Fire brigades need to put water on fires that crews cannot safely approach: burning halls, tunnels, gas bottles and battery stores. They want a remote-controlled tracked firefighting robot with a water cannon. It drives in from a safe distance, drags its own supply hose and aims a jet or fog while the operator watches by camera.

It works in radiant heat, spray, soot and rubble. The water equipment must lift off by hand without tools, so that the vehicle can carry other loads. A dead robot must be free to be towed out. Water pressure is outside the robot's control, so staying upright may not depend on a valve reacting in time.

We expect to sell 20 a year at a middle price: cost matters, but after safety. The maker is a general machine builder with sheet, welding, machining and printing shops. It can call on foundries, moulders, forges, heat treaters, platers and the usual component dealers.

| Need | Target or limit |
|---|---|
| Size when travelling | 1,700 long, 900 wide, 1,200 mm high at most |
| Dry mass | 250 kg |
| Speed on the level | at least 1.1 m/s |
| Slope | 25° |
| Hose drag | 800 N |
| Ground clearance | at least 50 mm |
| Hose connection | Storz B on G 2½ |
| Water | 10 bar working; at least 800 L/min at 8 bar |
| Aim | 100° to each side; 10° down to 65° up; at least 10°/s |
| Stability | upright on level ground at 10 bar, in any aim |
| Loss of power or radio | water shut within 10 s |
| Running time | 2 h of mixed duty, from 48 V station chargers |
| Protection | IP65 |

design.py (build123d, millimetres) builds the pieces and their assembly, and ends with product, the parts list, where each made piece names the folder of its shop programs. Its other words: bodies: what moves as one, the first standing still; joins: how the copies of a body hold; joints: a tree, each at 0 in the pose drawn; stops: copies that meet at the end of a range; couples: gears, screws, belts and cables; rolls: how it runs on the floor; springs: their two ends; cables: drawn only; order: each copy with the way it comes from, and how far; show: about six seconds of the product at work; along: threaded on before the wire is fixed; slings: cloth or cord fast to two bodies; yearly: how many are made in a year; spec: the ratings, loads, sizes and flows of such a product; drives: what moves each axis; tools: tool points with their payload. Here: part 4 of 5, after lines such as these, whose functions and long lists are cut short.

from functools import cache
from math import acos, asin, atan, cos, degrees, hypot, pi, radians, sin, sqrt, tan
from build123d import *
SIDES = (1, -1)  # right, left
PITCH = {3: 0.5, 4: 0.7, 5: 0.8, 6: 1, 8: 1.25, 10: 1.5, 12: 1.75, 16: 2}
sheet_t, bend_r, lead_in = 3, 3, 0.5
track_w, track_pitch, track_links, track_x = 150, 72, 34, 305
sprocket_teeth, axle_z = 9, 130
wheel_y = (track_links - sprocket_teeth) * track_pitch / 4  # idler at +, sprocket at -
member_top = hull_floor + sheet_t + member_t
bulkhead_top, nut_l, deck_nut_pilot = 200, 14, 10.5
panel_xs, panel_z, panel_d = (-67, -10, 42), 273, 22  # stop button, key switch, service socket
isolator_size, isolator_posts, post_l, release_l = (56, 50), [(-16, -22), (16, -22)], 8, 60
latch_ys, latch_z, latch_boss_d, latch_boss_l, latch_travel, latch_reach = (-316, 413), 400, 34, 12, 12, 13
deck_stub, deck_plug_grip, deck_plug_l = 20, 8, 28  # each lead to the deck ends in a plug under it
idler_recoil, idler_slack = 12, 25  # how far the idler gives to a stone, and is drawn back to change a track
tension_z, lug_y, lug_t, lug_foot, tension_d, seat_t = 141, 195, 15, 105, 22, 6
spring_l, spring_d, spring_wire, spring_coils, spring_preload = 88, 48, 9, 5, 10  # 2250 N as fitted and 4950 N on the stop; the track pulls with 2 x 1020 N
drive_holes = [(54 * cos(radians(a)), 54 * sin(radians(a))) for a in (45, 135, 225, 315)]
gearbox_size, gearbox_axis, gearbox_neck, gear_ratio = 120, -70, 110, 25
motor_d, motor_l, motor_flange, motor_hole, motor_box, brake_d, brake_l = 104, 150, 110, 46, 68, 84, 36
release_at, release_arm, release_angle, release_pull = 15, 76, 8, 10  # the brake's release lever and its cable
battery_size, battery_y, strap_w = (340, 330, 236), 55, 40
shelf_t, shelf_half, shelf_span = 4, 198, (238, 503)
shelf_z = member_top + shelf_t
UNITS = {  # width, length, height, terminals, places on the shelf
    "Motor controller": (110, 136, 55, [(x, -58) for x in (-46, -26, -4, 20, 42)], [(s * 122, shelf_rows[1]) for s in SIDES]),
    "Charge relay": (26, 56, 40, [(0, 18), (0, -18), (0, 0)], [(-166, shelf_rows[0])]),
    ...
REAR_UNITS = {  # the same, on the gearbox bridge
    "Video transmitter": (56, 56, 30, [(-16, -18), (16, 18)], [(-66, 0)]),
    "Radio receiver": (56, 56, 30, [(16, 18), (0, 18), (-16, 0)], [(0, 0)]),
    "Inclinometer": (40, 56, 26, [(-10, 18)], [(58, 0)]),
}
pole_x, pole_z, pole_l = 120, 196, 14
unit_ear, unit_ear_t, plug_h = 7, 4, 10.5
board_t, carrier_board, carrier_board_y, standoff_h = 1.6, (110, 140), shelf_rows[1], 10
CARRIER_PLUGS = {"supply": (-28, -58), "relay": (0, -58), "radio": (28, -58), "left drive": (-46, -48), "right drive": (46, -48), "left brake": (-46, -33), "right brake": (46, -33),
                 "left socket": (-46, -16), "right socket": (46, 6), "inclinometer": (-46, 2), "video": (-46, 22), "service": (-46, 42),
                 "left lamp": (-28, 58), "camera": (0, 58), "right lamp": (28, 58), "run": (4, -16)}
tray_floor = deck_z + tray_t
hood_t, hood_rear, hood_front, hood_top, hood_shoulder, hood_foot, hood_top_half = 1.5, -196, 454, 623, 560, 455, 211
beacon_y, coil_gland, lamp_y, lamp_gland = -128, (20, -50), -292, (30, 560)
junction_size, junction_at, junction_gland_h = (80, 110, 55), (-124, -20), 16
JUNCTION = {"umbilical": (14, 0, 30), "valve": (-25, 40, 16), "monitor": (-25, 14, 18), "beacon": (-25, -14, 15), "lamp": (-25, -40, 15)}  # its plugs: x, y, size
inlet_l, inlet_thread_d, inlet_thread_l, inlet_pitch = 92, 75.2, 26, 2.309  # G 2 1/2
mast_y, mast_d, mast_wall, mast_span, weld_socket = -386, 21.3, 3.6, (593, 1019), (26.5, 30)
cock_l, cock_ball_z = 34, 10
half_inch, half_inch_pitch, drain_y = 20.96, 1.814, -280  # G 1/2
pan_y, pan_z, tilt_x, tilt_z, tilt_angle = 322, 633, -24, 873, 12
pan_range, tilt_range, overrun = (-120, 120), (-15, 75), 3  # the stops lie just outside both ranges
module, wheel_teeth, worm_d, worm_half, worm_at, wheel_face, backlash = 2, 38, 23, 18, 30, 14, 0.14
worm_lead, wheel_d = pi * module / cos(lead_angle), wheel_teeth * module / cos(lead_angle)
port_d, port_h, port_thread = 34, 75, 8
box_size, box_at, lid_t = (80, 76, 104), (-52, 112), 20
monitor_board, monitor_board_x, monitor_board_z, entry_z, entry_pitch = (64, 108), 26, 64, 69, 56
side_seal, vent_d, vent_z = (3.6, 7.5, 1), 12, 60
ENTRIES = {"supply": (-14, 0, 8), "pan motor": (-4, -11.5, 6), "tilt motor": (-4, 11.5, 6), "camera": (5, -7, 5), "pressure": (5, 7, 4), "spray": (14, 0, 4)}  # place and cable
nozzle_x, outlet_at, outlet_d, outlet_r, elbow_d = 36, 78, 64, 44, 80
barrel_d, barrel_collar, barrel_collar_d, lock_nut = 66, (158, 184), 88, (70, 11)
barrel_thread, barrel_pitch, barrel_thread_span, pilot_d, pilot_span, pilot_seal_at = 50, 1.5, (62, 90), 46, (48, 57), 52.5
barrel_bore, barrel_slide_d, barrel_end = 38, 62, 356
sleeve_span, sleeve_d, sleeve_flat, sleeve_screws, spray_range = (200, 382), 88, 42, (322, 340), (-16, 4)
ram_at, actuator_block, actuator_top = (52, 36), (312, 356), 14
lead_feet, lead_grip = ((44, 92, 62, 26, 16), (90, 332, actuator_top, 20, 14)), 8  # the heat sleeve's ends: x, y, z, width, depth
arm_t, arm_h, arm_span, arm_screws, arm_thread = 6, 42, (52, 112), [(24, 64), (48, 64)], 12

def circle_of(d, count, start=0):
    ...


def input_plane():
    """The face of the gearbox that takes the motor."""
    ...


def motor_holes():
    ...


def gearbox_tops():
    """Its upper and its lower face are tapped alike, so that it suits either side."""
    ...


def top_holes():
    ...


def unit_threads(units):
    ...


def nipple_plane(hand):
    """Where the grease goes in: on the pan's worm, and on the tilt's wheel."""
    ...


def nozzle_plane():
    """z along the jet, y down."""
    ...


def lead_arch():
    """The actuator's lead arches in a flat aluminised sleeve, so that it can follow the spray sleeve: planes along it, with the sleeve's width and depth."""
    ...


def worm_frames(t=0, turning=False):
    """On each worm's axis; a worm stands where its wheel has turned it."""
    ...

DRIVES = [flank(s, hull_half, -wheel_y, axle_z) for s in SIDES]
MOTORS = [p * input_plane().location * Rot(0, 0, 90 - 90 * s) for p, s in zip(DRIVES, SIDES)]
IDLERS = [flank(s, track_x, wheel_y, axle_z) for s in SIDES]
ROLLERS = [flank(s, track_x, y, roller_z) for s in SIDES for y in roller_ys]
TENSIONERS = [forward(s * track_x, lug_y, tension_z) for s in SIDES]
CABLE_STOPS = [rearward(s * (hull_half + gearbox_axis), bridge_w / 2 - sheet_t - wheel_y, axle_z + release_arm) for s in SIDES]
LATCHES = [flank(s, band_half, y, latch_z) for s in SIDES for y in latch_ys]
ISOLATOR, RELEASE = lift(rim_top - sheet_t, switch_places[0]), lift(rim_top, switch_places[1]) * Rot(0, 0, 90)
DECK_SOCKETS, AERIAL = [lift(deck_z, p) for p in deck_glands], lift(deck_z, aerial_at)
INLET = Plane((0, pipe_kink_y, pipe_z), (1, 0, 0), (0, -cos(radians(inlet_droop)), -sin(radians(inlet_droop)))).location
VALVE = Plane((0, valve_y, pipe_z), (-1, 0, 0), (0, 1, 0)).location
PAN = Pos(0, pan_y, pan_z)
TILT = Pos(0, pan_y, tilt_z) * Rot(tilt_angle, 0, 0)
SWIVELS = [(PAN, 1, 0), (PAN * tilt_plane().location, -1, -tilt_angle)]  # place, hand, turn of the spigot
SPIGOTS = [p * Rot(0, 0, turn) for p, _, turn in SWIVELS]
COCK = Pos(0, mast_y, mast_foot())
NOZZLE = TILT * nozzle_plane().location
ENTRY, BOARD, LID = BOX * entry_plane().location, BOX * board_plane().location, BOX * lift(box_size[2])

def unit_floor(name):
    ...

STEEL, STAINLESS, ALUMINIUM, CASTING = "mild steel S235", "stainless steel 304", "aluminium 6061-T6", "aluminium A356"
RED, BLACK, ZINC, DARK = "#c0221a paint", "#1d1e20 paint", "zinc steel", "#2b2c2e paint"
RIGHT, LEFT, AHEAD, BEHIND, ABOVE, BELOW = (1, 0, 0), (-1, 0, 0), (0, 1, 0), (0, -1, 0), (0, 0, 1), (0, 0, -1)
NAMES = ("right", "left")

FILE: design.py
BRIGHT, DULL = [{"material": STAINLESS, "finish": finish} for finish in ("stainless steel", "blackened steel")]  # screws in the wet


def made(material, finish, *names, **more):
    return {name: {"folder": name.lower().replace(" ", "_"), "material": material, "finish": finish, **more} for name in names}


def standard(size, *names, **more):
    return {name: {"bought": size, **more} for name in names}


def bought(name, what, material, finish, grams, threads=(), **more):
    return {name: {"bought": what, "material": material, "finish": finish, "grams": grams, **({"threads": list(threads)} if threads else {}), **more}}


def thread(d, z0, z1, at=(0, 0), male=False, pitch=None, plane=Plane.XY):
    ends = [tuple(plane.from_local_coords((*at, z))) for z in (z0, z1)]
    return {"male": male, "d": d, "pitch": pitch or PITCH[d], "from": ends[0], "to": ends[1]}


def n(name, *numbers):
    return [f"{name}-{k}" for k in numbers or (1,)]


def lot(name, count, index=0):
    """The index-th run of count copies."""
    return n(name, *range(index * count + 1, (index + 1) * count + 1))


def each(index, *names):
    return [f"{name}-{index + 1}" for name in names]


def point(place, *at):
    return tuple((place * Pos(*at)).position)


def way(place, *direction):
    return tuple(Vector(point(place, *direction)) - place.position)


def put(names, source=None, travel=60, **more):
    return {"put": [names] if isinstance(names, str) else names, **({"from": source, "travel": travel} if source else {}), **more}


def group(name, *steps):
    return {"group": name, "steps": list(steps)}


def joined(kind, firsts, seconds):
    """Each of the firsts to its own one of the seconds, or all to a single one."""
    return [[a, b, kind] for a, b in zip(firsts, seconds * len(firsts) if len(seconds) == 1 else seconds)]


GEARBOX = "right-angle planetary gearbox 25:1, 250 Nm, hollow shaft 30"
MOTOR = "brushless motor 48 V 1.5 kW 3000 rpm with Hall sensors"
BRAKE = "spring-applied brake 24 V 20 W, 8 Nm, with hand release lever and its monitoring switch"
RELEASE_UNIT = "quarter-turn lever for two Bowden cables, with detents, 22 mm, IP67"
ISOLATOR_UNIT = "battery isolator switch 48 V 200 A with removable key and detents, IP67"
GEARMOTOR = "sealed DC motor 24 V 60 W with planetary gear and multi-turn absolute encoder, 80 rpm, 4.5 Nm"
ACTUATOR = "linear actuator 24 V 400 N, stroke 20, with end switches"
VALVE_UNIT = "wafer butterfly valve DN65 PN16, EPDM seat, with 24 V 30 W spring-return actuator (shuts in 6 s without power), CAN positioner and hand override"
COCK_UNIT = "mini ball valve G 1/2, male and female, PN16"
LATCH = "cam-action spring latch M16x1.5, pin 10"
LAMP = "LED work lamp 24 V 27 W, IP67, with swivel foot"
BEACON = "LED beacon, amber, 24 V 6 W"
SOCKET = "industrial bulkhead socket 10 B with female insert 10 x 16 A, coding pins, gasket, lid and locking lever"
CHARGE_SOCKET = "industrial bulkhead socket 10 B with male insert 2 x 40 A and 4 x 10 A, coding pins, gasket, lid and locking lever"
STORZ = "Storz inlet set: 75 B on G2 1/2, adapter B to C, 52 C hose coupling"  # three couplings with their gaskets, locked by their lugs
SPRINKLER = "cooling sprinkler G 1/2 with seven spray jets"  # 13 l/min at 8 bar; a gauze in its inlet keeps the jets clear
DRIVE_BEARING, SWIVEL_BEARING = "ball bearing 6207-2RS, 35 x 72 x 17", "stainless ball bearing 61911-2RS, 55 x 80 x 13"
WORM_BEARING = "stainless angular-contact ball bearing 7001-2RS, 12 x 28 x 8"
PORT_THREAD = [thread(16, 0, -port_thread, male=True, pitch=1.5)]
PANEL_THREAD = [thread(panel_d, 0, -16, male=True, pitch=1.5)]
PIPE_THREAD = [thread(half_inch, 0, -14, male=True, pitch=half_inch_pitch)]

pieces = {
    **made(STEEL, RED, "Tub", "Rear wall", "Front wall", "Hull rim", "Tow eye", "Cross member", "Bulkhead", "Right guard", "Left guard", "Plug holder"),
    **made("aluminium 5052-H32", RED, "Deck", "Right band", "Left band", "Rear stop", "Front stop"), **made(ALUMINIUM, RED, "Latch boss"),
    **made(STEEL, BLACK, "Handle", "Lamp bracket", "End washer", "Track frame", "Frame pad", "Guard rail", "Leg rail", "Axle guide"),
    **made("structural steel S355", BLACK, "Tension lug", "Yoke bar", "Yoke arm", "Keyed arm"),
    **made(STEEL, ZINC, "Guard spacer", "Battery strap", "Gearbox bridge", "Idler", "Idler hub", "Bearing spacer"),
    **made("steel C45", ZINC, "Sprocket", "Tension sleeve"),
    **made("steel C45", "blackened steel", "Road roller", "Sprocket hub", "Roller axle", "Idler axle"),
    **made("alloy steel 42CrMo4", "blackened steel", "Drive shaft"),
    **made("spring steel", "blackened steel", "Recoil spring"),
    **made(STAINLESS, "stainless steel", "Hood", "Hood rear wall", "Hood front wall", "Hatch", "Mast", "Axle plate", "Spider"),
    **made(STAINLESS, BLACK, "Feed pipe", "Inlet nipple", "Pipe collar", "Pipe flange", "Monitor socket", "Pedestal", "Pedestal web", "Type plate", "Anchor ring"),
    **made("stainless steel 303", "stainless steel", "Baffle", "Roller collar", "Idler collar"), **made("stainless steel 303", "blackened steel", "Pan spigot", "Tilt spigot"),
    **made("stainless steel 420", "stainless steel", "Worm", "Seal sleeve"),
    **made(ALUMINIUM, "aluminium", "Drive housing", "Bearing ring"),
    **made(ALUMINIUM, "#2b2c2e anodised", "Nozzle barrel", threads=[thread(barrel_thread, *barrel_thread_span, male=True, pitch=barrel_pitch)]),
    **made(ALUMINIUM, "#2b2c2e anodised", "Spray sleeve"), **made(ALUMINIUM, BLACK, "Handle foot", "Control box", "Box lid"),
    **made("aluminium 5052-H32", "aluminium", "Shelf", "Camera arm"), **made("aluminium 5052-H32", BLACK, "Tray"),
    **made(CASTING, DARK, "Pan housing", "Tilt housing", "Monitor body"),
    **made(CASTING, DARK, "Discharge elbow", threads=[thread(barrel_thread, outlet_at, barrel_thread_span[0] - 1, pitch=barrel_pitch, plane=nozzle_plane())]),
    **made("brass C360", "brass", "Override hexagon"),
    **made("rubber EPDM", "#e8b410 rubber", "Bumper"),
    **made("HDPE", "#1f8f6e plastic", "Upper slide", "Lower slide"),
    **made("foam", "black rubber", "Box gasket"),
    **made("FR4", "green", "Carrier board", "Monitor board"),
    **standard("ISO7380 M8x16", "Deck screw", **BRIGHT), **standard("ISO7380 M6x25", "Foot screw", **BRIGHT), **standard("ISO7380 M6x10", "Bracket screw", "Hatch screw", **BRIGHT),
    **standard("ISO7380 M5x12", "Guard screw", **BRIGHT), **standard("ISO7380 M4x8", "Plate screw", **BRIGHT), **standard("ISO7380 M3x10", "Side screw", **BRIGHT),
    **standard("ISO4017 M12x20", "Inner axle bolt", "Outer axle bolt", "Frame bolt"), **standard("ISO4017 M12x25", "End bolt"),
    **standard("ISO4017 M12x35", "Guard bolt"), **standard("ISO4017 M16x100", "Flange bolt"), **standard("ROD M16x80", "Yoke screw"),
    **standard("ISO4017 M16x25", "Tension bolt"), **standard("ISO7089 M16", "Tension washer"),
    **standard("ISO4017 M8x30", "Idler bolt", "Sprocket bolt"), **standard("ISO4017 M8x16", "Bridge bolt"), **standard("ISO4017 M8x12", "Collar bolt", **DULL),
    **standard("ISO4762 M8x25", "Motor screw"), **standard("ISO4762 M8x25", "Baffle screw", "Housing screw", **BRIGHT),
    **standard("ISO4762 M6x45", "Upper slide screw", "Lug screw", "Base screw", **BRIGHT), **standard("ISO4762 M6x20", "Lower slide screw", "Box screw", **BRIGHT),
    **standard("ISO4762 M6x16", "Rod screw", "Elbow screw", **DULL), **standard("ISO4762 M6x10", "Strap screw", "Shelf screw"),
    **standard("ISO4762 M5x20", "Swivel screw", **DULL), **standard("ISO4762 M5x45", "Brake screw"), **standard("ISO4762 M5x25", "Handle screw", **BRIGHT),
    **standard("ISO4762 M5x16", "Anchor screw", "Arm screw", **DULL), **standard("ISO4762 M5x12", "Gearmotor screw", **DULL),
    **standard("ISO4762 M5x8", "Clamp screw", **DULL), **standard("ISO4762 M4x35", "Actuator screw", **DULL), **standard("ISO4762 M4x14", "Socket screw", **DULL),
    **standard("ISO4762 M4x8", "Unit screw"), **standard("ISO4762 M3x10", "Encoder screw"), **standard("ISO4762 M3x6", "Board screw"),
    **standard("ISO4762 M4x25", "Lid screw", **DULL), **standard("ISO4762 M4x12", "Entry screw", **DULL), **standard("ISO4762 M3x5", "Spacer screw"),
    **standard("ISO4026 M4x5", "Hexagon screw", **DULL), **standard("ISO10511 M4", "Socket nut"),
    **standard("ISO7040 M16", "Flange nut"), **standard("ISO4035 M12x1.5", "Beacon nut", "Aerial nut"),
    **standard("ISO7040 M8", "Lamp nut", "Pedestal nut"), **standard("ISO7040 M6", "Stud nut", "Foot nut"),
    **bought("Frame washer", "bonded seal M12, 12.7 x 22 x 1.5", STEEL, ZINC, 3), **bought("Housing washer", "bonded seal M8, 8.7 x 14 x 1", STEEL, ZINC, 1),
    **bought("Side washer", "bonded seal M3, 3.6 x 7.5 x 1, stainless with EPDM", STAINLESS, "stainless steel", 0.3),
    **bought("Box vent", "membrane breather M12x1 with O-ring, IP68", "PA6", "black plastic", 2, [thread(vent_d, 0, -6, male=True, pitch=1)]),
    **standard("CLINCH M6", "Side clinch nut", "Top clinch nut", material="stainless steel 17-4PH", finish="stainless steel"),  # the hardened kind, for stainless sheet
    **bought("Deck nut", "closed weld nut M8 with flange", STEEL, RED, 18, [thread(8, -2, nut_l - 2)]),
    **standard("STUD M6x16", "Tray stud"), **standard("STUD M8x20", "Pedestal stud"),
    **standard("ISO2338 8x20 A2", "Stop pin"), **standard("BEARING 6004", "Wheel bearing inner", "Wheel bearing outer"),
    **standard("BEARING 6204", "Idler bearing inner", "Idler bearing outer"),
    **standard("ORING 122x2.5", "Housing O-ring"), **standard("ORING 63x2", "Dust ring"), **standard("ORING 57.5x2.5", "Sleeve seal"),
    **standard("ORING 54x2.5", "Stub seal"), **standard("ORING 55x2.5", "Swivel seal"), **standard("ORING 42x2.5", "Barrel seal"),
    **standard("ORING 25x2", "Motor seal"), **standard("ORING 20x2", "Port seal"), **standard("ORING 20x1.5", "Collar O-ring"), **standard("ORING 35x2", "Shaft O-ring"),
    **bought("Deck gasket", "self-adhesive hollow D profile 12 x 7, EPDM sponge", "foam", "black rubber", 70),
    **bought("Lug sleeve", "flanged compression limiter for M6, 9 x 33", STAINLESS, "stainless steel", 9),
    **bought("Wheel seal", "double-lip shaft seal 28 x 42 x 7", "rubber NBR", "black rubber", 10),
    **bought("Idler seal", "double-lip shaft seal 28 x 47 x 7", "rubber NBR", "black rubber", 12),
    **bought("Worm shim", "laminated peel shim 23 x 28 x 1.5, leaves of 0.025, peeled to fit", STAINLESS, "stainless steel", 1.5),
    **bought("Worm seal", "double-lip shaft seal 12 x 22 x 7 with stainless spring", "rubber NBR", "black rubber", 4),
    **bought("Worm wheel", "throated worm wheel, module 2, 38 teeth, CuSn12, bored 55 with keyway", "phosphor bronze", "bronze", 330),
    **bought("Worm bearing inner", WORM_BEARING, "stainless steel 420", "steel", 8), **bought("Worm bearing outer", WORM_BEARING, "stainless steel 420", "steel", 15),
    **bought("Grease nipple", "grease nipple DIN 71412 A M6", STAINLESS, "stainless steel", 3, [thread(6, 0, -5.5, male=True)]),
    **bought("Barrel nut", "slotted lock nut DIN 981 KM10, M50x1.5", STAINLESS, "blackened steel", 140, [thread(barrel_thread, 0, lock_nut[1], pitch=barrel_pitch)]),
    **bought("Box washer", "sealing washer 6.4 x 18 with EPDM face", STAINLESS, "stainless steel", 3),
    **bought("Deck washer", "large washer ISO 7093 M8", STAINLESS, "stainless steel", 6),
    **bought("Drive bearing inner", DRIVE_BEARING, "bearing steel 100Cr6", "steel", 100),
    **bought("Drive bearing outer", DRIVE_BEARING, "bearing steel 100Cr6", "steel", 190),
    **bought("Swivel bearing inner", SWIVEL_BEARING, "stainless steel 420", "steel", 70),
    **bought("Swivel bearing outer", SWIVEL_BEARING, "stainless steel 420", "steel", 120),
    **bought("Shaft circlip", "circlip DIN 471 35 x 1.5", "spring steel", "blackened steel", 4, flexible=True),
    **bought("Spigot circlip", "circlip DIN 471 55 x 2", "stainless spring steel 301", "steel", 11, flexible=True),
    **bought("Spider circlip", "circlip DIN 472 47 x 1.75", "stainless spring steel 301", "steel", 7, flexible=True),
    **bought("Shaft seal", "double-lip shaft seal 45 x 72 x 8", "rubber NBR", "black rubber", 30),
    **bought("Gearbox key", "parallel key DIN 6885 A 8 x 7 x 50", "steel C45", "steel", 21),
    **bought("Hub key", "parallel key DIN 6885 A 10 x 8 x 40", "steel C45", "steel", 24),
    **bought("Wheel key", "parallel key DIN 6885 A 6 x 4 x 20", STAINLESS, "steel", 3),
    **bought("Track", "rubber track 150 x 72 x 34, steel cord and cores", "rubber", "black rubber", 13000),
    **bought("Gearbox", GEARBOX, "aluminium", "#56595c paint", 6100, [*[thread(8, -sheet_t, -sheet_t - 16, h) for h in drive_holes],
                                                                       *[thread(8, 0, -16, h, plane=input_plane()) for h in motor_holes()],
                                                                       *[thread(8, 0, -16, h, plane=face) for face in gearbox_tops() for h in top_holes()]]),
    **bought("Gearbox output", GEARBOX, "steel", "steel", 950), **bought("Gearbox input", GEARBOX, "steel", "steel", 600),
    **bought("Motor stator", MOTOR, "aluminium", BLACK, 4300, [thread(5, motor_l, motor_l - 12, h) for h in circle_of(72, 3)]),
    **bought("Motor rotor", MOTOR, "steel", "steel", 2000),
    **bought("Brake", BRAKE, "steel", ZINC, 1000, [thread(3, brake_l, brake_l - 8, h) for h in circle_of(46, 2, 90)]),
    **bought("Brake disc", BRAKE, "steel", "steel", 70), **bought("Brake lever", BRAKE, "steel", ZINC, 55), **bought("Release switch", BRAKE, "PBT-GF30", "black plastic", 8),
    **bought("Brake release", RELEASE_UNIT, STAINLESS, "stainless steel", 110, PANEL_THREAD), **bought("Release lever", RELEASE_UNIT, STAINLESS, "#b02018 paint", 70),
    **bought("Cable stop", "Bowden cable adjuster M6", "brass", "chrome", 6, [thread(6, 0, -12, male=True)]),
    **bought("Encoder", "magnetic incremental encoder 1024 lines, 5 V", "aluminium", "aluminium", 60),
    **bought("Battery", "lithium iron phosphate battery 48 V 60 Ah with protection board and thermistor", "ABS", "#30343a plastic", 30000),
    **bought("Cushion", "self-adhesive pad 50 x 40 x 6, firm EPDM sponge", "foam", "black rubber", 2),
    **bought("Motor controller", "brushless motor controller 48 V 40 A, 90 A peak, CAN, with precharge", "aluminium", "aluminium", 900),
    **bought("Main fuse", "bolt-down fuse 125 A 58 V in its holder", "PBT-GF30", "black plastic", 90),
    **bought("Charge fuse", "bolt-down fuse 16 A 58 V in its holder", "PBT-GF30", "black plastic", 45),
    **bought("Converter fuse", "bolt-down fuse 15 A 58 V in its holder", "PBT-GF30", "black plastic", 45),
    **bought("Charge relay", "DC relay 60 V 20 A, normally open, coil 12 V", "PBT-GF30", "black plastic", 70),
    **bought("Isolator", ISOLATOR_UNIT, "PBT-GF30", "black plastic", 200, [thread(panel_d, 0, 12, male=True, pitch=1.5)]),
    **bought("Isolator key", ISOLATOR_UNIT, "PBT-GF30", "#b02018 plastic", 15),
    **bought("Contactor", "DC contactor 48 V 200 A, with mirror contact, coil 24 V", "PBT-GF30", "black plastic", 430),
    **bought("Converter", "DC converter 48 V to 24 V 20 A", "aluminium", "aluminium", 300),
    **bought("Safety relay", "two-channel safety relay 24 V, contacts 6 A, with feedback loop", "PC", "#e8b410 plastic", 260),
    **bought("Run relay", "DC power relay 30 V 40 A, 120 A inrush, normally open, with mirror contact, coil 24 V 2 W", "PBT-GF30", "black plastic", 90),
    **bought("Radio receiver", "radio remote receiver 24 V with stop output, CAN", "ABS", "grey plastic", 150),
    **bought("Video transmitter", "video transmitter 2.4 GHz with two inputs, 24 V 6 W", "aluminium", "aluminium", 130),
    **bought("Inclinometer", "two-axis inclinometer 24 V, CAN", "ABS", "black plastic", 70),
    **bought("Board spacer", "hexagon spacer M3 x 10, female", "brass", "brass", 2, [thread(3, 0, standoff_h)]),
    **bought("Status lens", "press-in light pipe 4 mm, IP67", "PC", "clear", 0.2),
    **bought("Stand-off", "hexagon spacer M3 x 10, male and female", "brass", "brass", 2, [thread(3, 0, -shelf_t, male=True), thread(3, standoff_h, standoff_h - 7)]),
    **bought("Socket", SOCKET, "aluminium", "#7d8186 paint", 220), **bought("Socket lever", SOCKET, STAINLESS, "stainless steel", 45),
    **bought("Charge socket", CHARGE_SOCKET, "aluminium", "#7d8186 paint", 240), **bought("Charge socket lever", CHARGE_SOCKET, STAINLESS, "stainless steel", 45),
    **bought("Umbilical plug", "industrial plug 10 B with male insert 10 x 16 A, coding bushes, hood and gland", "aluminium", "#7d8186 paint", 240),
    **bought("Stop button", "two-channel emergency stop button, 22 mm, IP65", "PA6", "#c0221a plastic", 50, PANEL_THREAD),
    **bought("Key switch", "key switch 48 V 5 A, 22 mm, IP65", "zinc", "chrome", 70, PANEL_THREAD),
    **bought("Service socket", "capped CAN service socket, 22 mm, IP67", "PA6", "black plastic", 25, PANEL_THREAD),
    **bought("Driving camera", "flush camera 24 V 2 W, M22, IP68", "aluminium", BLACK, 45, PANEL_THREAD),
    **bought("Breather", "membrane breather M22", "PA6", "black plastic", 15, PANEL_THREAD),
    **bought("Panel nut", "panel nut M22x1.5", "brass", "chrome", 10, [thread(panel_d, 0, 5, pitch=1.5)]),
    **bought("Latch", LATCH, "steel", ZINC, 70, [thread(16, 0, -latch_boss_l, male=True, pitch=1.5)]), **bought("Latch pin", LATCH, "steel", ZINC, 55),
    **bought("Lamp", LAMP, "aluminium", BLACK, 420), **bought("Lamp lens", LAMP, "PC", "#9a9ca8 plastic", 35),
    **bought("Lamp foot", LAMP, STAINLESS, "stainless steel", 55, [thread(8, -16, 0, male=True)]),
    **bought("Beacon", BEACON, "ABS", "black plastic", 120, [thread(12, -14, 0, male=True, pitch=1.5)]), **bought("Beacon lens", BEACON, "PC", "#ff8a10 plastic", 70),
    **bought("Gland", "cable gland M16x1.5, IP68", "PA6", "black plastic", 9, [thread(16, 0, -8, male=True, pitch=1.5)]),
    **bought("Gland nut", "gland nut M16x1.5", "PA6", "black plastic", 2, [thread(16, 0, 5, pitch=1.5)]),
    **bought("Umbilical gland", "cable gland M32x1.5, IP68", "PA6", "grey plastic", 30, [thread(32, 0, -8, male=True, pitch=1.5)]),
    **bought("Umbilical nut", "gland nut M32x1.5", "PA6", "grey plastic", 5, [thread(32, 0, 6, pitch=1.5)]),
    **bought("Grommet", "grommet 12 x 5 for 3 mm sheet", "rubber EPDM", "black rubber", 1),
    **bought("Aerial", "puck aerial 868 MHz and 2.4 GHz with keyed twin coaxial socket, M12x1.5, IP67", "PC", "black plastic", 60, [thread(12, 0, -deck_stub, male=True, pitch=1.5)]),
    **bought("Aerial plug", "keyed twin coaxial plug with M12x1.5 coupling nut", "brass", "chrome", 20, [thread(12, 0, deck_plug_grip, pitch=1.5)]),
    **bought("Deck socket", "bulkhead gland M16x1.5 with keyed M12 socket, 4 A, IP68", "PA6", "black plastic", 14,
             [thread(16, 0, -8, male=True, pitch=1.5), thread(12, -8, -deck_stub, male=True, pitch=1)]),
    **bought("Deck plug", "keyed M12 plug with coupling nut, 4 A", "PA6", "black plastic", 12, [thread(12, 0, deck_plug_grip, pitch=1)]),
    **bought("Junction box", "sealed junction box with five keyed plugs and fused terminals, 24 V 16 A", "PC", "grey plastic", 260),
    **bought("Valve", VALVE_UNIT, "aluminium", "#2d5d9f paint", 4200), **bought("Valve disc", VALVE_UNIT, "stainless steel 316", "stainless steel", 340),
    **bought("Pipe elbow", "welding elbow 76.1 x 3, 90 degrees, radius 95", STAINLESS, BLACK, 810),
    **bought("Weld socket", "welding socket G 1/2", STAINLESS, "#55575a paint", 48, [thread(half_inch, 0, weld_socket[1], pitch=half_inch_pitch)]),
    **bought("Mast nipple", "heavy welding nipple G 1/2, bore 10", STAINLESS, "stainless steel", 65, [thread(half_inch, 0, -12, male=True, pitch=half_inch_pitch)]),
    **bought("Mast cock", COCK_UNIT, STAINLESS, "stainless steel", 95, [*PIPE_THREAD, thread(half_inch, cock_l, cock_l - 14, pitch=half_inch_pitch)]),
    **bought("Cock ball", COCK_UNIT, STAINLESS, "#2b2c2e paint", 15),
    **bought("Drain cock", "drain cock G 1/2", "brass", "brass", 110, PIPE_THREAD),
    **bought("Sprinkler", SPRINKLER, "acetal (POM)", "#f26a12 plastic", 30, PIPE_THREAD), **bought("Sprinkler cap", SPRINKLER, "acetal (POM)", "black plastic", 4),
    **bought("Fixed coupling", STORZ, "aluminium", "aluminium", 520, [thread(inlet_thread_d, -inlet_thread_l, 0, pitch=inlet_pitch)]),
    **bought("Strainer", "cone strainer for Storz 75 B, 32 slots of 2 x 100", STAINLESS, "stainless steel", 100),
    **bought("Coupling adapter", STORZ, "aluminium", "aluminium", 1050), **bought("Hose coupling", STORZ, "aluminium", "aluminium", 450),
    **bought("Coupling ring", STORZ, "aluminium", "#e87410 paint", 90), **bought("Hose ferrule", STORZ, "rubber", "black rubber", 45),
    **bought("Gearmotor", GEARMOTOR, "aluminium", DARK, 1250), **bought("Gearmotor output", GEARMOTOR, "steel", "steel", 65),
    **bought("Pressure transmitter", "pressure transmitter 0 to 16 bar, 5 V, M16x1.5", "aluminium", DARK, 70, PORT_THREAD),
    **bought("Air valve", "automatic air inlet valve PN16, M16x1.5", "aluminium", DARK, 70, PORT_THREAD),  # lets the monitor drain
    **bought("Cable entry", "six-way cable entry plate with face seal and cord grips, IP66", "PA6", "black plastic", 25),
    **bought("Spray actuator", ACTUATOR, "aluminium", DARK, 620),
    **bought("Actuator rod", ACTUATOR, STAINLESS, "stainless steel", 80, [thread(6, barrel_collar[0], barrel_collar[0] + 14, ram_at)]),
    **bought("Heat sleeve", "aluminised glass-fabric heat sleeve 20 x 400", "fabric", "aluminium", 30),
    **bought("Lead clip", "band clip 26 x 16 with foot", STAINLESS, "stainless steel", 6),
    **bought("Camera", "thermal and video camera 24 V 4 W, IP68", "aluminium", "#d6d3cd paint", 480),
    **bought("Camera clamp", "rubber-lined P-clamp 66 x 20", STAINLESS, "#e2e0dc paint", 50),
}


def spigot_side(i):
    """What turns with a spigot."""
    return [*n(("Pan spigot", "Tilt spigot")[i]), *each(i, "Worm wheel", "Wheel key", "Spigot circlip", "Dust ring", "Stub seal", "Stop pin"), *lot("Swivel bearing inner", 2, i)]


bodies = {"hull": n("Tub"), "brake release": n("Release lever"), "isolator": n("Isolator key"), "mast cock": n("Cock ball")}
joints = [{"name": "brake release", "type": "screw", "on": "hull", "moves": "brake release", "at": point(RELEASE), "axis": BELOW, "pitch": -4 * release_pull, "range": [0, 90],
           "holds_by": each(0, "Brake release", "Release lever")},
          {"name": "isolator", "type": "hinge", "on": "hull", "moves": "isolator", "at": point(ISOLATOR), "axis": ABOVE, "range": [0, 90],
           "holds_by": each(0, "Isolator", "Isolator key")},
          {"name": "mast cock", "type": "hinge", "on": "hull", "moves": "mast cock", "at": point(COCK, 0, 0, cock_ball_z), "axis": RIGHT, "range": [0, 90],
           "holds_by": each(0, "Mast cock", "Cock ball")}]
couples, drives, stops, springs = [], [], [], []
for i, (s, side) in enumerate(zip(SIDES, NAMES)):
    bodies[f"{side} sprocket"] = [*each(i, "Drive shaft", "Shaft circlip", "Gearbox key", "Hub key", "Sprocket hub", "Sprocket", "End washer", "End bolt", "Gearbox output"),
                                  *each(i, "Seal sleeve", "Shaft O-ring"), *lot("Drive bearing inner", 2, i), *lot("Sprocket bolt", 6, i)]
    bodies[f"{side} rotor"] = each(i, "Motor rotor", "Gearbox input", "Brake disc")
    bodies[f"{side} brake lever"] = each(i, "Brake lever")
    bodies[f"{side} tensioner"] = [*each(i, "Idler axle", "Yoke bar", "Yoke screw", "Tension sleeve", "Tension washer", "Tension bolt", "Bearing spacer", "Yoke arm", "Keyed arm"),
                                   *lot("Idler collar", 2, i), *lot("Collar O-ring", 2, len(ROLLERS) + i), *lot("Idler bearing inner", 2, i)]
    bodies[f"{side} idler"] = [*each(i, "Idler hub", "Idler"), *lot("Idler bolt", 3, i), *lot("Idler bearing outer", 2, i), *lot("Idler seal", 2, i)]
    joints += [
        {"name": f"{side} track", "type": "hinge", "on": "hull", "moves": f"{side} sprocket", "at": (s * track_x, -wheel_y, axle_z), "axis": LEFT},
        {"name": f"{side} rotor", "type": "hinge", "on": "hull", "moves": f"{side} rotor", "at": point(MOTORS[i]), "axis": AHEAD},
        {"name": f"{side} brake lever", "type": "hinge", "on": "hull", "moves": f"{side} brake lever", "at": point(MOTORS[i], 0, 0, motor_l + release_at), "axis": RIGHT,
         "range": [0, release_angle]},
        {"name": f"{side} recoil", "type": "slide", "on": "hull", "moves": f"{side} tensioner", "at": point(IDLERS[i]), "axis": BEHIND, "range": [0, idler_recoil]},
        {"name": f"{side} idler", "type": "hinge", "on": f"{side} tensioner", "moves": f"{side} idler", "at": point(IDLERS[i]), "axis": LEFT}]
    couples += [{"follows": f"{side} rotor", "drive": f"{side} track", "ratio": s * gear_ratio, "between": each(i, "Gearbox input", "Gearbox output"), "unit": True},
                {"follows": f"{side} brake lever", "drive": "brake release", "ratio": release_angle / 90, "cable": True},
                {"follows": f"{side} idler", "drive": f"{side} track", "between": each(i, "Idler", "Sprocket"), "belt": f"Track-{i + 1}"}]
    drives.append({"joint": f"{side} track", "by": each(i, "Motor stator", "Motor rotor"), "rated": 105, "peak": 220, "speed": 720, "brake": True})  # 4.8 Nm x 25 x 0.88
    stops += [{"joint": f"{side} recoil", "at": 0, "between": each(i, "Tension washer", "Tension lug")},
              {"joint": f"{side} recoil", "at": idler_recoil, "between": each(i, "Tension sleeve", "Tension lug")}]
    springs.append({"copy": f"Recoil spring-{i + 1}", "from": ["hull", point(TENSIONERS[i], 0, 0, lug_t)], "to": [f"{side} tensioner", point(TENSIONERS[i], 0, 0, lug_t + spring_l)]})
for k, place in enumerate(ROLLERS):
    bodies[f"roller {k + 1}"] = [*each(k, "Road roller"), *lot("Wheel bearing outer", 2, k), *lot("Wheel seal", 2, k)]
    joints.append({"name": f"roller {k + 1}", "type": "hinge", "on": "hull", "moves": f"roller {k + 1}", "at": point(place), "axis": LEFT})
    couples.append({"follows": f"roller {k + 1}", "drive": f"{NAMES[k // 4]} track", "between": [*each(k, "Road roller"), *each(k // 4, "Sprocket")], "belt": f"Track-{k // 4 + 1}"})
for k, place in enumerate(LATCHES):
    bodies[f"latch {k + 1}"] = each(k, "Latch pin")
    joints.append({"name": f"latch {k + 1}", "type": "slide", "on": "hull", "moves": f"latch {k + 1}", "at": point(place), "axis": way(place, 0, 0, 1),
                   "range": [0, latch_travel], "holds_by": each(k, "Latch", "Latch pin")})
    stops += [{"joint": f"latch {k + 1}", "at": end, "between": each(k, "Latch", "Latch pin")} for end in (0, latch_travel)]
bodies |= {
    "valve": n("Valve disc"),
    "pan": [*each(0, "Monitor body", "Pan housing", "Tilt housing", "Pressure transmitter", "Air valve", "Control box", "Monitor board", "Box gasket", "Box lid", "Status lens", "Cable entry"),
            *n("Box vent"), *lot("Side washer", 4), *lot("Worm shim", 2),
            *[c for name in ("Swivel bearing outer", "Worm bearing outer", "Gearmotor screw", "Board spacer", "Spacer screw", "Side screw", "Lid screw") for c in lot(name, 4)],
            *[c for name in ("Bearing ring", "Swivel seal", "Gearmotor", "Motor seal", "Worm seal", "Grease nipple", "Port seal", "Box washer", "Box screw", "Entry screw") for c in lot(name, 2)],
            *lot("Swivel screw", 8)],
    "tilt": [*each(0, "Discharge elbow", "Nozzle barrel", "Barrel seal", "Barrel nut", "Spider", "Spider circlip", "Baffle", "Baffle screw", "Anchor ring", "Actuator rod", "Rod screw",
                   "Camera arm", "Camera", "Heat sleeve", "Lead clip"), *spigot_side(1), *lot("Elbow screw", 6), *lot("Sleeve seal", 2), *lot("Anchor screw", 3), *lot("Arm screw", 2),
             *lot("Camera clamp", 2), *lot("Clamp screw", 2)],
    "sleeve": [*each(0, "Spray sleeve", "Bumper", "Spray actuator"), *lot("Actuator screw", 2)],
}
joints += [
    {"name": "valve", "type": "hinge", "on": "hull", "moves": "valve", "at": point(VALVE), "axis": RIGHT, "range": [0, 90]},
    {"name": "pan", "type": "hinge", "on": "hull", "moves": "pan", "at": point(PAN), "axis": ABOVE, "range": pan_range},
    {"name": "tilt", "type": "hinge", "on": "pan", "moves": "tilt", "at": point(TILT), "axis": RIGHT, "range": [a - tilt_angle for a in tilt_range]},
    {"name": "spray", "type": "slide", "on": "tilt", "moves": "sleeve", "at": point(NOZZLE, 0, 0, barrel_end), "axis": way(NOZZLE, 0, 0, 1), "range": spray_range},
]
for i, (axis, place) in enumerate(zip(("pan", "tilt"), worm_frames())):
    bodies[f"{axis} worm"] = [*each(i, "Worm", "Override hexagon", "Hexagon screw", "Gearmotor output"), *lot("Worm bearing inner", 2, i)]
    joints.append({"name": f"{axis} worm", "type": "hinge", "on": "pan", "moves": f"{axis} worm", "at": point(place), "axis": way(place, 0, 0, 1)})
    couples.append({"follows": f"{axis} worm", "drive": axis, "ratio": SWIVELS[i][1] * wheel_teeth, "between": each(i, "Worm", "Worm wheel")})
    drives.append({"joint": axis, "by": each(i, "Gearmotor", "Gearmotor output"), "rated": 68, "peak": 90, "speed": 12})  # 4.5 Nm x 38 x 0.4; the recoil at 10 bar, 36 beside the pan axis, asks 27
drives += [{"joint": "spray", "by": each(0, "Actuator rod", "Spray actuator"), "rated": 400, "peak": 550, "speed": 5},
           {"joint": "valve", "by": each(0, "Valve", "Valve disc"), "rated": 30, "peak": 40, "speed": 15}]
stops += [{"joint": "spray", "at": spray_range[0], "between": each(0, "Spray sleeve", "Nozzle barrel")},
          {"joint": "spray", "at": spray_range[1], "between": each(0, "Spray actuator", "Actuator rod")}]

# The hull, track frames and yokes are MAG welded, the deck, hood, pedestal and pipework TIG welded.
# Screws without a lock nut go in with medium thread locker, the yokes' studs (8.8) with the permanent grade, pipe threads with sealant.
joins = [
    *joined("weld", [*each(0, "Rear wall", "Front wall", "Hull rim", "Tow eye"), *lot("Cross member", 4), *lot("Bulkhead", 2), *lot("Deck nut", 10)], n("Tub")),
    *joined("weld", each(0, "Rear wall", "Front wall"), n("Hull rim")), *joined("weld", n("Tow eye"), n("Rear wall")),
    *joined("weld", each(0, "Right band", "Left band", "Rear stop", "Front stop"), n("Deck")),
    *joined("weld", lot("Latch boss", 2), n("Right band")), *joined("weld", lot("Latch boss", 2, 1), n("Left band")),
    *[j for i in (0, 1) for j in joined("weld", [*lot("Frame pad", 2, i), *lot("Axle guide", 2, i), *each(i, "Tension lug", "Guard rail", "Leg rail")], each(i, "Track frame"))],
    *joined("weld", lot("Yoke arm", 2), lot("Yoke bar", 2)), *joined("weld", lot("Keyed arm", 2), lot("Yoke bar", 2)),
    *joined("weld", each(0, "Hood rear wall", "Hood front wall"), n("Hood")),
    *joined("weld", [*each(0, "Inlet nipple", "Pipe collar", "Pipe flange"), *lot("Weld socket", 2)], n("Feed pipe")),
    *joined("weld", ["Pipe flange-2", "Monitor socket-1"], n("Pipe elbow")), *joined("weld", ["Monitor socket-1", *lot("Pedestal web", 2)], n("Pedestal")),
    *joined("weld", ["Mast nipple-1", "Weld socket-3"], n("Mast")),
    *joined("press", [*lot("Side clinch nut", 6), *lot("Top clinch nut", 6)], n("Hood")), *joined("press", [*lot("Tray stud", 4), *lot("Pedestal stud", 4)], n("Tray")),
    *[j for name in ("Wheel bearing outer", "Wheel seal") for j in joined("press", lot(name, 16), [w for w in lot("Road roller", 8) for _ in SIDES])],
    *[j for name in ("Idler bearing outer", "Idler seal") for j in joined("press", lot(name, 4), n("Idler hub", 1, 1, 2, 2))],
    *joined("press", lot("Wheel bearing inner", 16), [w for w in lot("Roller axle", 8) for _ in SIDES]),
    *joined("press", lot("Drive bearing inner", 4), n("Drive shaft", 1, 1, 2, 2)), *joined("press", lot("Shaft seal", 2), lot("Drive housing", 2)),
    *joined("press", lot("Drive bearing outer", 4), n("Drive housing", 1, 1, 2, 2)),
    *joined("press", lot("Swivel bearing outer", 4), ["Pan housing-1", "Bearing ring-1", "Tilt housing-1", "Bearing ring-2"]),
    *joined("press", lot("Worm bearing inner", 4), n("Worm", 1, 1, 2, 2)), *joined("press", lot("Stop pin", 2), each(0, "Pan spigot", "Tilt spigot")),
    *joined("press", lot("Worm seal", 2), each(0, "Pan housing", "Tilt housing")), *joined("press", n("Status lens"), n("Box lid")),
    *joined("glue", n("Deck gasket"), n("Hull rim")), *joined("glue", lot("Yoke screw", 2), lot("Yoke bar", 2)),
    *joined("glue", lot("Cushion", 4), n("Battery strap", 1, 1, 2, 2)),
    *joined("snap", lot("Shaft circlip", 2), lot("Drive shaft", 2)), *joined("snap", lot("Spigot circlip", 2), each(0, "Pan spigot", "Tilt spigot")),
    *joined("snap", n("Spider circlip"), n("Nozzle barrel")), *joined("snap", n("Bumper"), n("Spray sleeve")),
    *joined("clamp", lot("Camera clamp", 2), n("Camera")), *[j for k in range(3) for j in joined("clamp", each(k, "Lamp foot"), each(k, "Lamp"))],
    *joined("clamp", n("Lead clip"), n("Heat sleeve")), *joined("crimp", n("Spray actuator"), n("Heat sleeve")),
]


def rings(name, k):
    return each(k, f"{name} inner", f"{name} outer")


def wheel_steps(kind, k, collar, out, inward):
    """A bearing, a lip seal, and a collar with its O-ring from each side."""
    steps = []
    for j, source in enumerate((out, inward), 2 * k):
        ring, name = j + 2 * len(ROLLERS) * (kind == "Idler"), f"{collar.lower()} {j + 1}"
        steps += [put(rings(f"{kind} bearing", j), source, 80), put(each(j, f"{kind} seal"), source, 80),
                  group(name, put(each(j, collar)), put(each(ring, "Collar O-ring"), source, 20)), put(f"@{name}", source, 80)]
    return steps

def running_gear(i):
    s, side = SIDES[i], NAMES[i]
    out, inward, rollers = (s, 0, 0), (-s, 0, 0), range(4 * i, 4 * i + 4)
    return [
        *[group(f"roller {k + 1}", put(each(k, "Roller axle")), put(each(k, "Road roller"), out, 130), *wheel_steps("Wheel", k, "Roller collar", out, inward)) for k in rollers],
        group(f"{side} idler", put(each(i, "Idler hub")), put(each(i, "Bearing spacer"), out), *wheel_steps("Idler", i, "Idler collar", out, inward),
              put(each(i, "Idler"), inward, 90), put(lot("Idler bolt", 3, i), inward, 90)),
        group(f"{side} yoke", put(each(i, "Yoke bar")), put(each(i, "Yoke arm", "Keyed arm"), AHEAD), put(each(i, "Yoke screw"), AHEAD, 200), put(f"@{side} idler", AHEAD, 130),
              put(each(i, "Idler axle"), out, 130)),
        group(f"{side} frame", put(each(i, "Track frame")), put(lot("Frame pad", 2, i), inward), put(each(i, "Tension lug"), BELOW, 120), put(each(i, "Guard rail"), out),
              put(each(i, "Leg rail"), inward), put(lot("Axle guide", 2, i), AHEAD, 120), put(each(i, "Recoil spring"), BELOW, 120), put(each(i, "Tension sleeve"), AHEAD, 320),
              put(each(i, "Tension washer"), BELOW, 120), put(each(i, "Tension bolt"), BEHIND, 580), put(f"@{side} yoke", AHEAD, 240),
              *[put(f"@roller {k + 1}", BELOW, 120) for k in rollers], put(lot("Inner axle bolt", 4, i), inward), put(lot("Outer axle bolt", 2, i), out),
              put(each(i, "Lower slide"), BELOW, 150), put(each(i, "Lug sleeve"), BELOW, 100), put(each(i, "Lug screw"), BELOW, 100),
              put(each(i, "Upper slide"), ABOVE), put([*lot("Upper slide screw", 2, i), *lot("Lower slide screw", 2, i)], ABOVE, 90),
              put(each(i, "Axle plate"), out), put(each(i, "Type plate"), out), put(lot("Plate screw", 2, i), out)),
        put(f"@{side} frame", out, 100), put(lot("Frame washer", 4, i), path=[(-s * 60, 0, 0), (0, 0, 250)]), put(lot("Frame bolt", 4, i), path=[(-s * 60, 0, 0), (0, 0, 250)])]


def final_drive(i):
    s, side = SIDES[i], NAMES[i]
    out, inward = (s, 0, 0), (-s, 0, 0)
    return [
        group(f"{side} gearmotor", put(each(i, "Gearbox", "Gearbox output", "Gearbox input")), put(each(i, "Motor stator", "Motor rotor"), AHEAD),
              put(lot("Motor screw", 4, i), AHEAD, 220), put(each(i, "Brake", "Brake disc", "Brake lever", "Release switch"), AHEAD), put(lot("Brake screw", 3, i), AHEAD),
              put(each(i, "Encoder"), AHEAD), put(lot("Encoder screw", 2, i), AHEAD)),
        group(f"{side} seal sleeve", put(each(i, "Seal sleeve")), put(each(i, "Shaft O-ring"), out, 20)),
        group(f"{side} cartridge", put(each(i, "Drive housing")), put(each(i, "Drive shaft"), inward, 130), put(rings("Drive bearing", 2 * i), inward, 130),
              put(rings("Drive bearing", 2 * i + 1), out, 90), put(each(i, "Shaft circlip"), inward, 110), put(each(i, "Shaft seal"), out, 70),
              put(f"@{side} seal sleeve", out, 70), put(each(i, "Housing O-ring"), inward, 110), put(each(i, "Gearbox key", "Hub key"), AHEAD, 70)),
        put(f"@{side} gearmotor", path=[(-s * 25, 0, 0), (0, 0, 135), (0, 80, 0), (0, 0, 190)]), put(f"@{side} cartridge", out, 280),
        put(lot("Housing washer", 4, i), out, 180), put(lot("Housing screw", 4, i), out, 180),
        put(each(i, "Sprocket hub"), out, 130), put(each(i, "Sprocket"), out, 110, turn={"at": point(DRIVES[i]), "axis": out, "angle": 180 / sprocket_teeth}),
        put(lot("Sprocket bolt", 6, i), out, 110), put(each(i, "End washer"), out),
        put(each(i, "End bolt"), out, 90),
        put(each(i, "Track"), in_place="wound"),  # an endless band, levered over the wheels with the idler drawn back
        put(lot("Guard spacer", 2, i), out), put(n(f"{side.title()} guard"), out),
        put([*lot("Guard bolt", 2, i), *lot("Guard screw", 4, i)], out)]


def swivel(i, name, *elbow):
    """elbow: the steps that bolt on what the housing then covers."""
    place, spigot, worm = SWIVELS[i][0], SPIGOTS[i], worm_frames()[i]
    wet, dry, motor_end, hex_end = way(place, 0, 0, 1), way(place, 0, 0, -1), way(worm, 0, 0, -1), way(worm, 0, 0, 1)
    return [
        group(f"{name.lower()} motor", put(each(i, "Gearmotor", "Gearmotor output")), put(each(i, "Motor seal"), hex_end)),
        group(f"{name.lower()} swivel", put(n(f"{name} spigot")), put(each(i, "Stop pin"), dry), put(each(i, "Dust ring"), wet, 80), put(each(i, "Stub seal"), dry), *elbow,
              put(n(f"{name} housing"), wet, 90), put(rings("Worm bearing", 2 * i), motor_end, 100), put(rings("Swivel bearing", 2 * i), wet, 80),
              put(each(i, "Wheel key"), path=[way(spigot, 4, 0, 0), way(spigot, 0, 0, 70)]), put(each(i, "Worm wheel"), wet, 70),
              put(rings("Swivel bearing", 2 * i + 1), wet), put(each(i, "Spigot circlip"), wet), put(each(i, "Bearing ring"), wet), put(each(i, "Swivel seal"), wet),
              put(each(i, "Worm"), motor_end, 120, lead=worm_lead, at=point(worm)), put(rings("Worm bearing", 2 * i + 1), motor_end), put(each(i, "Worm shim"), motor_end),
              put(f"@{name.lower()} motor", motor_end), put(lot("Gearmotor screw", 2, i), motor_end, 200), put(each(i, "Worm seal"), hex_end),
              put(each(i, "Override hexagon"), hex_end), put(each(i, "Hexagon screw"), way(worm_frames(turning=True)[i], -1, 0, 0), 40),
              put(each(i, "Grease nipple"), way(place * nipple_plane(SWIVELS[i][1]).location, 0, 0, 1), 30))]


jet, back, top = way(NOZZLE, 0, 0, 1), way(NOZZLE, 0, 0, -1), way(TILT, 0, 0, 1)
unit_screws, shelf_screws = lot("Unit screw", len(unit_threads(UNITS | REAR_UNITS))), len(unit_threads(UNITS))
order = [
    put("Tub-1"), put(lot("Cross member", 4), ABOVE, 320), put(lot("Bulkhead", 2), ABOVE, 320),
    put(lot("Deck nut", 5), path=[(-30, 0, 0), (0, 0, 60)]), put(lot("Deck nut", 5, 1), path=[(30, 0, 0), (0, 0, 60)]),
    put("Rear wall-1", BEHIND), put("Tow eye-1", BEHIND, 330), put("Front wall-1", AHEAD, 90), put("Hull rim-1", ABOVE),
    *running_gear(0), *running_gear(1), *final_drive(0), *final_drive(1),
    group("bridge", put("Gearbox bridge-1"), put(lot("Cable stop", 2), path=[(0, -20, 0), (0, 0, 40)]), put(each(0, *REAR_UNITS), ABOVE), put(unit_screws[shelf_screws:], ABOVE)),
    put("@bridge", path=[(0, 0, 60), (0, 80, 0), (0, 0, 140)]), put(lot("Bridge bolt", 8), ABOVE, 200),
    group("electrics", put("Shelf-1"), put([c for name, (*_, at) in UNITS.items() for c in lot(name, len(at))], ABOVE, 120), put(unit_screws[:shelf_screws], ABOVE, 120),
          put(lot("Stand-off", 4), ABOVE, 120), put("Carrier board-1", ABOVE, 120), put(lot("Board screw", 4), ABOVE, 120)),
    put("@electrics", ABOVE, 300), put(lot("Shelf screw", 4), ABOVE, 300),
    put(each(0, "Socket", "Socket lever"), BEHIND), put(each(0, "Charge socket", "Charge socket lever"), BEHIND), put(lot("Socket screw", 8), BEHIND, 100),
    put(lot("Socket nut", 8), path=[(0, 40, 0), (0, 0, 30)]),
    put(each(0, "Stop button", "Key switch", "Service socket"), BEHIND, 130), put(each(0, "Brake release", "Release lever"), ABOVE, 90),
    put(each(0, "Driving camera", "Breather"), AHEAD),
    put(n("Panel nut", 1, 2, 3), path=[(0, 100, 0), (0, 0, 120)]), put("Panel nut-6", path=[(0, 0, -62), (20, 80, 0), (0, 0, 130)]), put(n("Panel nut", 4, 5), path=[(0, -60, 0), (0, 0, 120)]),
    put("Isolator-1", path=[(0, 0, -18), (0, 90, 0), (0, 0, 130)]), put("Panel nut-7", ABOVE), put("Isolator key-1", ABOVE),
    *[group(f"strap {i}", put(each(i, "Battery strap")), put(lot("Cushion", 2, i), BELOW)) for i in (0, 1)],
    put("Battery-1", ABOVE, 300), *[put(f"@strap {i}", ABOVE, 300) for i in (0, 1)], put(lot("Strap screw", 4), ABOVE, 300), put("Deck gasket-1", ABOVE),
    group("deck", put("Deck-1"), put("Right band-1", RIGHT, 90), put("Left band-1", LEFT, 90), put(each(0, "Rear stop", "Front stop"), ABOVE, 100),
          put(lot("Latch boss", 2), RIGHT), put(lot("Latch boss", 2, 1), LEFT), put(lot("Grommet", 2), ABOVE), *[put(each(k, "Lamp", "Lamp lens", "Lamp foot"), ABOVE, 110) for k in (0, 1)],
          put("Aerial-1", ABOVE), put(lot("Lamp nut", 2), path=[(0, 0, -30), (0, 80, 0)]), put(lot("Deck socket", 2), path=[(0, 0, deck_stub + 2), (0, 80, 0)]),
          put([*n("Gland nut", 3, 4), "Aerial nut-1"], BELOW), put([*lot("Deck plug", 2), "Aerial plug-1"], BELOW)),  # plugged in while the deck is held above the hull
    put("@deck", ABOVE, 100),
    *[put(lot(name, 5, i), (s, 0, 0), 190) for i, s in enumerate(SIDES) for name in ("Deck washer", "Deck screw")],
    *swivel(0, "Pan"), *swivel(1, "Tilt", put("Discharge elbow-1", RIGHT), put(lot("Elbow screw", 6), LEFT, 100)),
    group("nozzle", put("Nozzle barrel-1"), put(lot("Sleeve seal", 2), jet, 140), put("Spider-1", jet, 80), put("Spider circlip-1", jet, 80),
          put("Baffle-1", jet, 90), put("Baffle screw-1", back, 260), put("Anchor ring-1", back, 120), put(lot("Anchor screw", 3), back, 130), put("Spray sleeve-1", jet, 180), put("Bumper-1", jet),
          put(each(0, "Spray actuator", "Actuator rod"), RIGHT), put(lot("Actuator screw", 2), RIGHT, 80), put("Rod screw-1", back, 130), put("Barrel nut-1", back), put("Barrel seal-1", back)),
    group("monitor board", put("Monitor board-1"), put(lot("Board spacer", 4), RIGHT), put(lot("Spacer screw", 4), LEFT)),
    group("box lid", put("Box lid-1"), put("Status lens-1", BEHIND)),
    group("monitor", put("Monitor body-1"), put("Port seal-1", ABOVE), put("Port seal-2", LEFT), put("Air valve-1", LEFT),
          put("@pan swivel", BELOW, 130), put(lot("Swivel screw", 4), ABOVE, 240), put("@tilt swivel", RIGHT, 110), put(lot("Swivel screw", 4, 1), LEFT, 140),
          put("Pressure transmitter-1", path=[(0, 0, port_thread + 0.5), (0, 80, 0)]), put("Control box-1", BEHIND, 200), put(lot("Box washer", 2), BEHIND, 200), put(lot("Box screw", 2), BEHIND, 200), put("@monitor board", BEHIND, 200),
          put(lot("Side washer", 4), RIGHT, 90), put(lot("Side screw", 4), RIGHT, 90), put("Box vent-1", BELOW, 100), put("Box gasket-1", BEHIND, 80), put("@box lid", BEHIND, 80),
          put(lot("Lid screw", 4), BEHIND, 80), put("Cable entry-1", LEFT, 130), put(lot("Entry screw", 2), LEFT, 130), put("@nozzle", jet),
          put("Camera arm-1", top), put("Lead clip-1", top), put(lot("Arm screw", 2), top), put(lot("Camera clamp", 2), top), put(lot("Clamp screw", 2), top), put("Camera-1", jet, 140),
          put("Heat sleeve-1", top, 90)),
    group("pedestal", put("Monitor socket-1"), put("Pedestal-1", BELOW, 100), put(lot("Pedestal web", 2), BELOW, 250), put("Pipe elbow-1", BELOW, 250), put("Pipe flange-2", BEHIND)),
    group("pipe", put("Feed pipe-1"), put("Pipe collar-1", BEHIND, 100), put("Inlet nipple-1", BEHIND), put("Pipe flange-1", AHEAD), put("Weld socket-1", ABOVE),
          put("Weld socket-2", BELOW), put("Drain cock-1", BELOW)),
    group("hood", put("Hood-1"), put(lot("Side clinch nut", 3), path=[(-20, 0, 0), (0, 0, -60)]), put(lot("Side clinch nut", 3, 1), path=[(20, 0, 0), (0, 0, -60)]),
          put(lot("Top clinch nut", 6), BELOW, 200), put("Hood rear wall-1", BEHIND), put("Hood front wall-1", AHEAD), put(each(0, "Beacon", "Beacon lens"), ABOVE),
          put("Gland-1", ABOVE), put(["Gland-2", "Umbilical gland-1"], BEHIND), put(["Beacon nut-1", "Gland nut-1"], BELOW, 300),
          put(["Gland nut-2", "Umbilical nut-1"], path=[(0, 30, 0), (0, 0, -260)])),
    *[group(f"handle {k + 1}", put(each(k, "Handle foot")), put(each(k, "Handle"), ABOVE), put(lot("Handle screw", 2, k), BELOW)) for k in range(4)],
    group("rear lamp", put("Lamp bracket-1"), put(each(2, "Lamp", "Lamp lens", "Lamp foot"), ABOVE), put("Lamp nut-3", BELOW, 150)),
    group("mast", put("Mast-1"), put("Mast nipple-1", BELOW), put("Weld socket-3", ABOVE), put(each(0, "Sprinkler", "Sprinkler cap"), ABOVE)),
    group("waterway", put("@pedestal"), put(each(0, "Valve", "Valve disc"), BEHIND), put("@pipe", BEHIND), put(lot("Flange nut", 2), ABOVE, 160),
          put(lot("Flange nut", 2, 1), BELOW, 100), *[put(lot("Flange bolt", 2, i), path=[(0, -100, 0), (0, 0, 150 * s)]) for i, s in enumerate(SIDES)]),
    group("module", put("Tray-1"), put([*lot("Tray stud", 4), *lot("Pedestal stud", 4)], BELOW), put("@waterway", ABOVE, 160), put(lot("Pedestal nut", 4), ABOVE, 300),
          put(lot("Collar bolt", 2), BEHIND, 190),
          put(each(0, "Plug holder", "Junction box"), ABOVE, 300), put(lot("Stud nut", 4), ABOVE, 300), put("@hood", ABOVE, 320),
          *[put(f"@handle {k + 1}", ABOVE, 320) for k in range(4)], put(lot("Foot nut", 2), ABOVE, 320), put(lot("Foot screw", 4), RIGHT), put(lot("Foot screw", 4, 1), LEFT),
          put("@rear lamp", ABOVE, 300), put(lot("Bracket screw", 2), ABOVE, 160), put("@monitor", ABOVE, 180), put(lot("Base screw", 6), BELOW, 300),
          put("Hatch-1", path=[(0, 0, 3), (-200, 0, 0)]), put(lot("Hatch screw", 4), ABOVE, 30), put(each(0, "Mast cock", "Cock ball"), ABOVE),
          put("@mast", ABOVE, 100), put("Fixed coupling-1", way(INLET, 0, 0, 1)), put("Strainer-1", way(INLET, 0, 0, 1), 130),
          put(each(0, "Coupling adapter", "Hose coupling", "Coupling ring", "Hose ferrule"), way(INLET, 0, 0, 1))),
    put("@module", ABOVE, 260), *[put(each(k, "Latch", "Latch pin"), way(p, 0, 0, 1), 100) for k, p in enumerate(LATCHES)], put("Umbilical plug-1", BEHIND, 100, aside={"Socket lever-1": (0, 0, -9)}),
]


def lead(d, corners, finish="black rubber", body="hull"):
    """A cable along its corners, bent round each at four diameters; a corner on another body is (body, point)."""
    on, p = zip(*[(c[0], Vector(c[1])) if isinstance(c, tuple) and isinstance(c[0], str) else (body, Vector(c)) for c in corners])
    ways = [(b - a).normalized() for a, b in zip(p, p[1:])]
    through = [(on[0], p[0], ways[0])]
    for k, (a, b) in enumerate(zip(ways, ways[1:]), 1):
        reach = min(4 * d * tan(radians(a.get_angle(b)) / 2), *[(p[k] - p[j]).length * (0.97 if j in (0, len(ways)) else 0.49) for j in (k - 1, k + 1)])
        through += [(on[k], p[k] - a * reach, a), (on[k], p[k] + b * reach, b)] if reach > 1 else [(on[k], p[k], a)]
    through.append((on[-1], p[-1], ways[-1]))
    return {"d": d, "finish": finish, "through": [[name, tuple(at), tuple(to)] for name, at, to in through]}


def terminal(name, k, copy=0):
    *_, h, terminals, places = (UNITS | REAR_UNITS)[name]
    return Vector(point(unit_floor(name), *places[copy], h)) + Vector(terminals[k])


def plug(name):
    return Vector(CARRIER_PLUGS[name]) + Vector(0, carrier_board_y, shelf_z + standoff_h + board_t + plug_h)


def down(z, end):
    """From the height z straight down on to a terminal."""
    return [(end.X, end.Y, z), end]


def link(start, z, end):
    return [*down(z, start)[::-1], *down(z, end)]


def channel(s, x, z):
    """Forward between the battery and the hull's side."""
    return [(s * x, battery_y - battery_size[1] / 2 - 16, z), (s * x, battery_y + battery_size[1] / 2 + 30, z)]


def from_rear(x, y, z0, s, lane, z, end):
    return [(x, y, z0), (x, -400, z0), *channel(s, lane, z), *down(z, end)]


def from_pole(x, z, end):
    start = Vector(x, battery_y + battery_size[1] / 2 + pole_l, member_top + pole_z)
    return [start, start + Vector(0, 28, 0), *down(z, end)]


def from_isolator(k, end):
    """Forward over the battery."""
    x, z = isolator_posts[k]
    post = Vector(point(ISOLATOR, x, isolator_size[0] / 2 + post_l, z))
    return [post, post + Vector(0, 80, 0), (post.X, -200, 330), *down(330, end)]


def from_aerial(y, z, end):
    """With a loop over the motors that lets the deck lift by 400."""
    start = Vector(point(AERIAL, 0, y, -deck_stub - deck_plug_l))
    return [*down(z, start)[::-1], (-110, -230, z), (end.X + 20, -230, z), *down(z, end)]


def bowden(i):
    """From the brake release to its stop on the gearbox bridge."""
    (x, y, z), stop = point(RELEASE, 0, -3 * SIDES[i], -release_l), Vector(point(CABLE_STOPS[i], 0, 0, 3))
    corners = [(x, y, 235), (stop.X, y - 8, 235)] if i == 0 else [(x, y, stop.Z)]
    return [(x, y, z), *corners, (stop.X, stop.Y - 45, stop.Z), stop]


def from_deck(i, end):
    """With a loop behind the front wall that lets the deck lift by 400."""
    start = Vector(point(DECK_SOCKETS[i], 0, 0, -deck_stub - deck_plug_l))
    x = start.X - SIDES[i] * 80
    return [*down(135, start)[::-1], (x, start.Y, 135), (x, start.Y, 300), *down(300, end)]


def from_box(name, out, *corners):
    """From the monitor's board out through the cable entry."""
    u, v, _ = ENTRIES[name]
    return [point(ENTRY, u, v, -box_size[0] / 2 - monitor_board_x + board_t + plug_h), point(ENTRY, u, v, out), *corners]


def from_junction(name, z, *corners):
    gland = Vector(*junction_at, tray_floor + junction_size[2] + junction_gland_h) + Vector(JUNCTION[name][:2])
    return [*down(z, gland)[::-1], *corners]


def coil():
    """The monitor's spiral cable, which stretches as it pans; its end leaves level with the control box, and lifts it over the pan drive."""
    (x, y), r, pitch, turns = coil_gland, 25, 16, 8
    z = hood_top + r + 6
    start = lead(8, from_junction("monitor", 580, (x, y, 580), (x, y, z)))
    turn = [["hull", (x - r + r * cos(a), y + 24 + pitch * a / (2 * pi), z + r * sin(a)), (-sin(a), pitch / (2 * pi * r), cos(a))] for a in (k * pi / 2 for k in range(1, 4 * turns))]
    end = lead(8, from_box("supply", 38, point(PAN, -120, -225, 125))[::-1], body="pan")
    return {**start, "through": [*start["through"], *turn, *end["through"][1:]]}


def over_box(y):
    """Between the control box and the tilt motor."""
    return [point(PAN, x, y, box_at[1] + box_size[1] / 2 + 4.5) for x in (-118, 2)]


def round_elbow(x):
    """The loose turn that lets a lead follow the tilt."""
    return [point(PAN, x + 14, -75, 195), ("tilt", point(TILT, x, -62, 22))]


def spray_lead():
    """Over the elbow and through the heat sleeve."""
    (x, y, z), low = lead_feet[0][:3], arm_h + arm_t + 3
    corners = ((4, -20, low + 4), (6, y, low), (x, y, low), (x, y, z + 4))
    start = lead(4, from_box("spray", 22, *over_box(-116), *round_elbow(2), *[("tilt", point(TILT, *p)) for p in corners]), body="pan")
    arch = [["tilt", point(TILT, *plane.origin), way(TILT, *plane.z_dir)] for plane, *_ in lead_arch()[1:-1]]
    return {**start, "through": [*start["through"], *arch, ["sleeve", point(TILT, *lead_feet[1][:3]), way(TILT, *BELOW)]]}
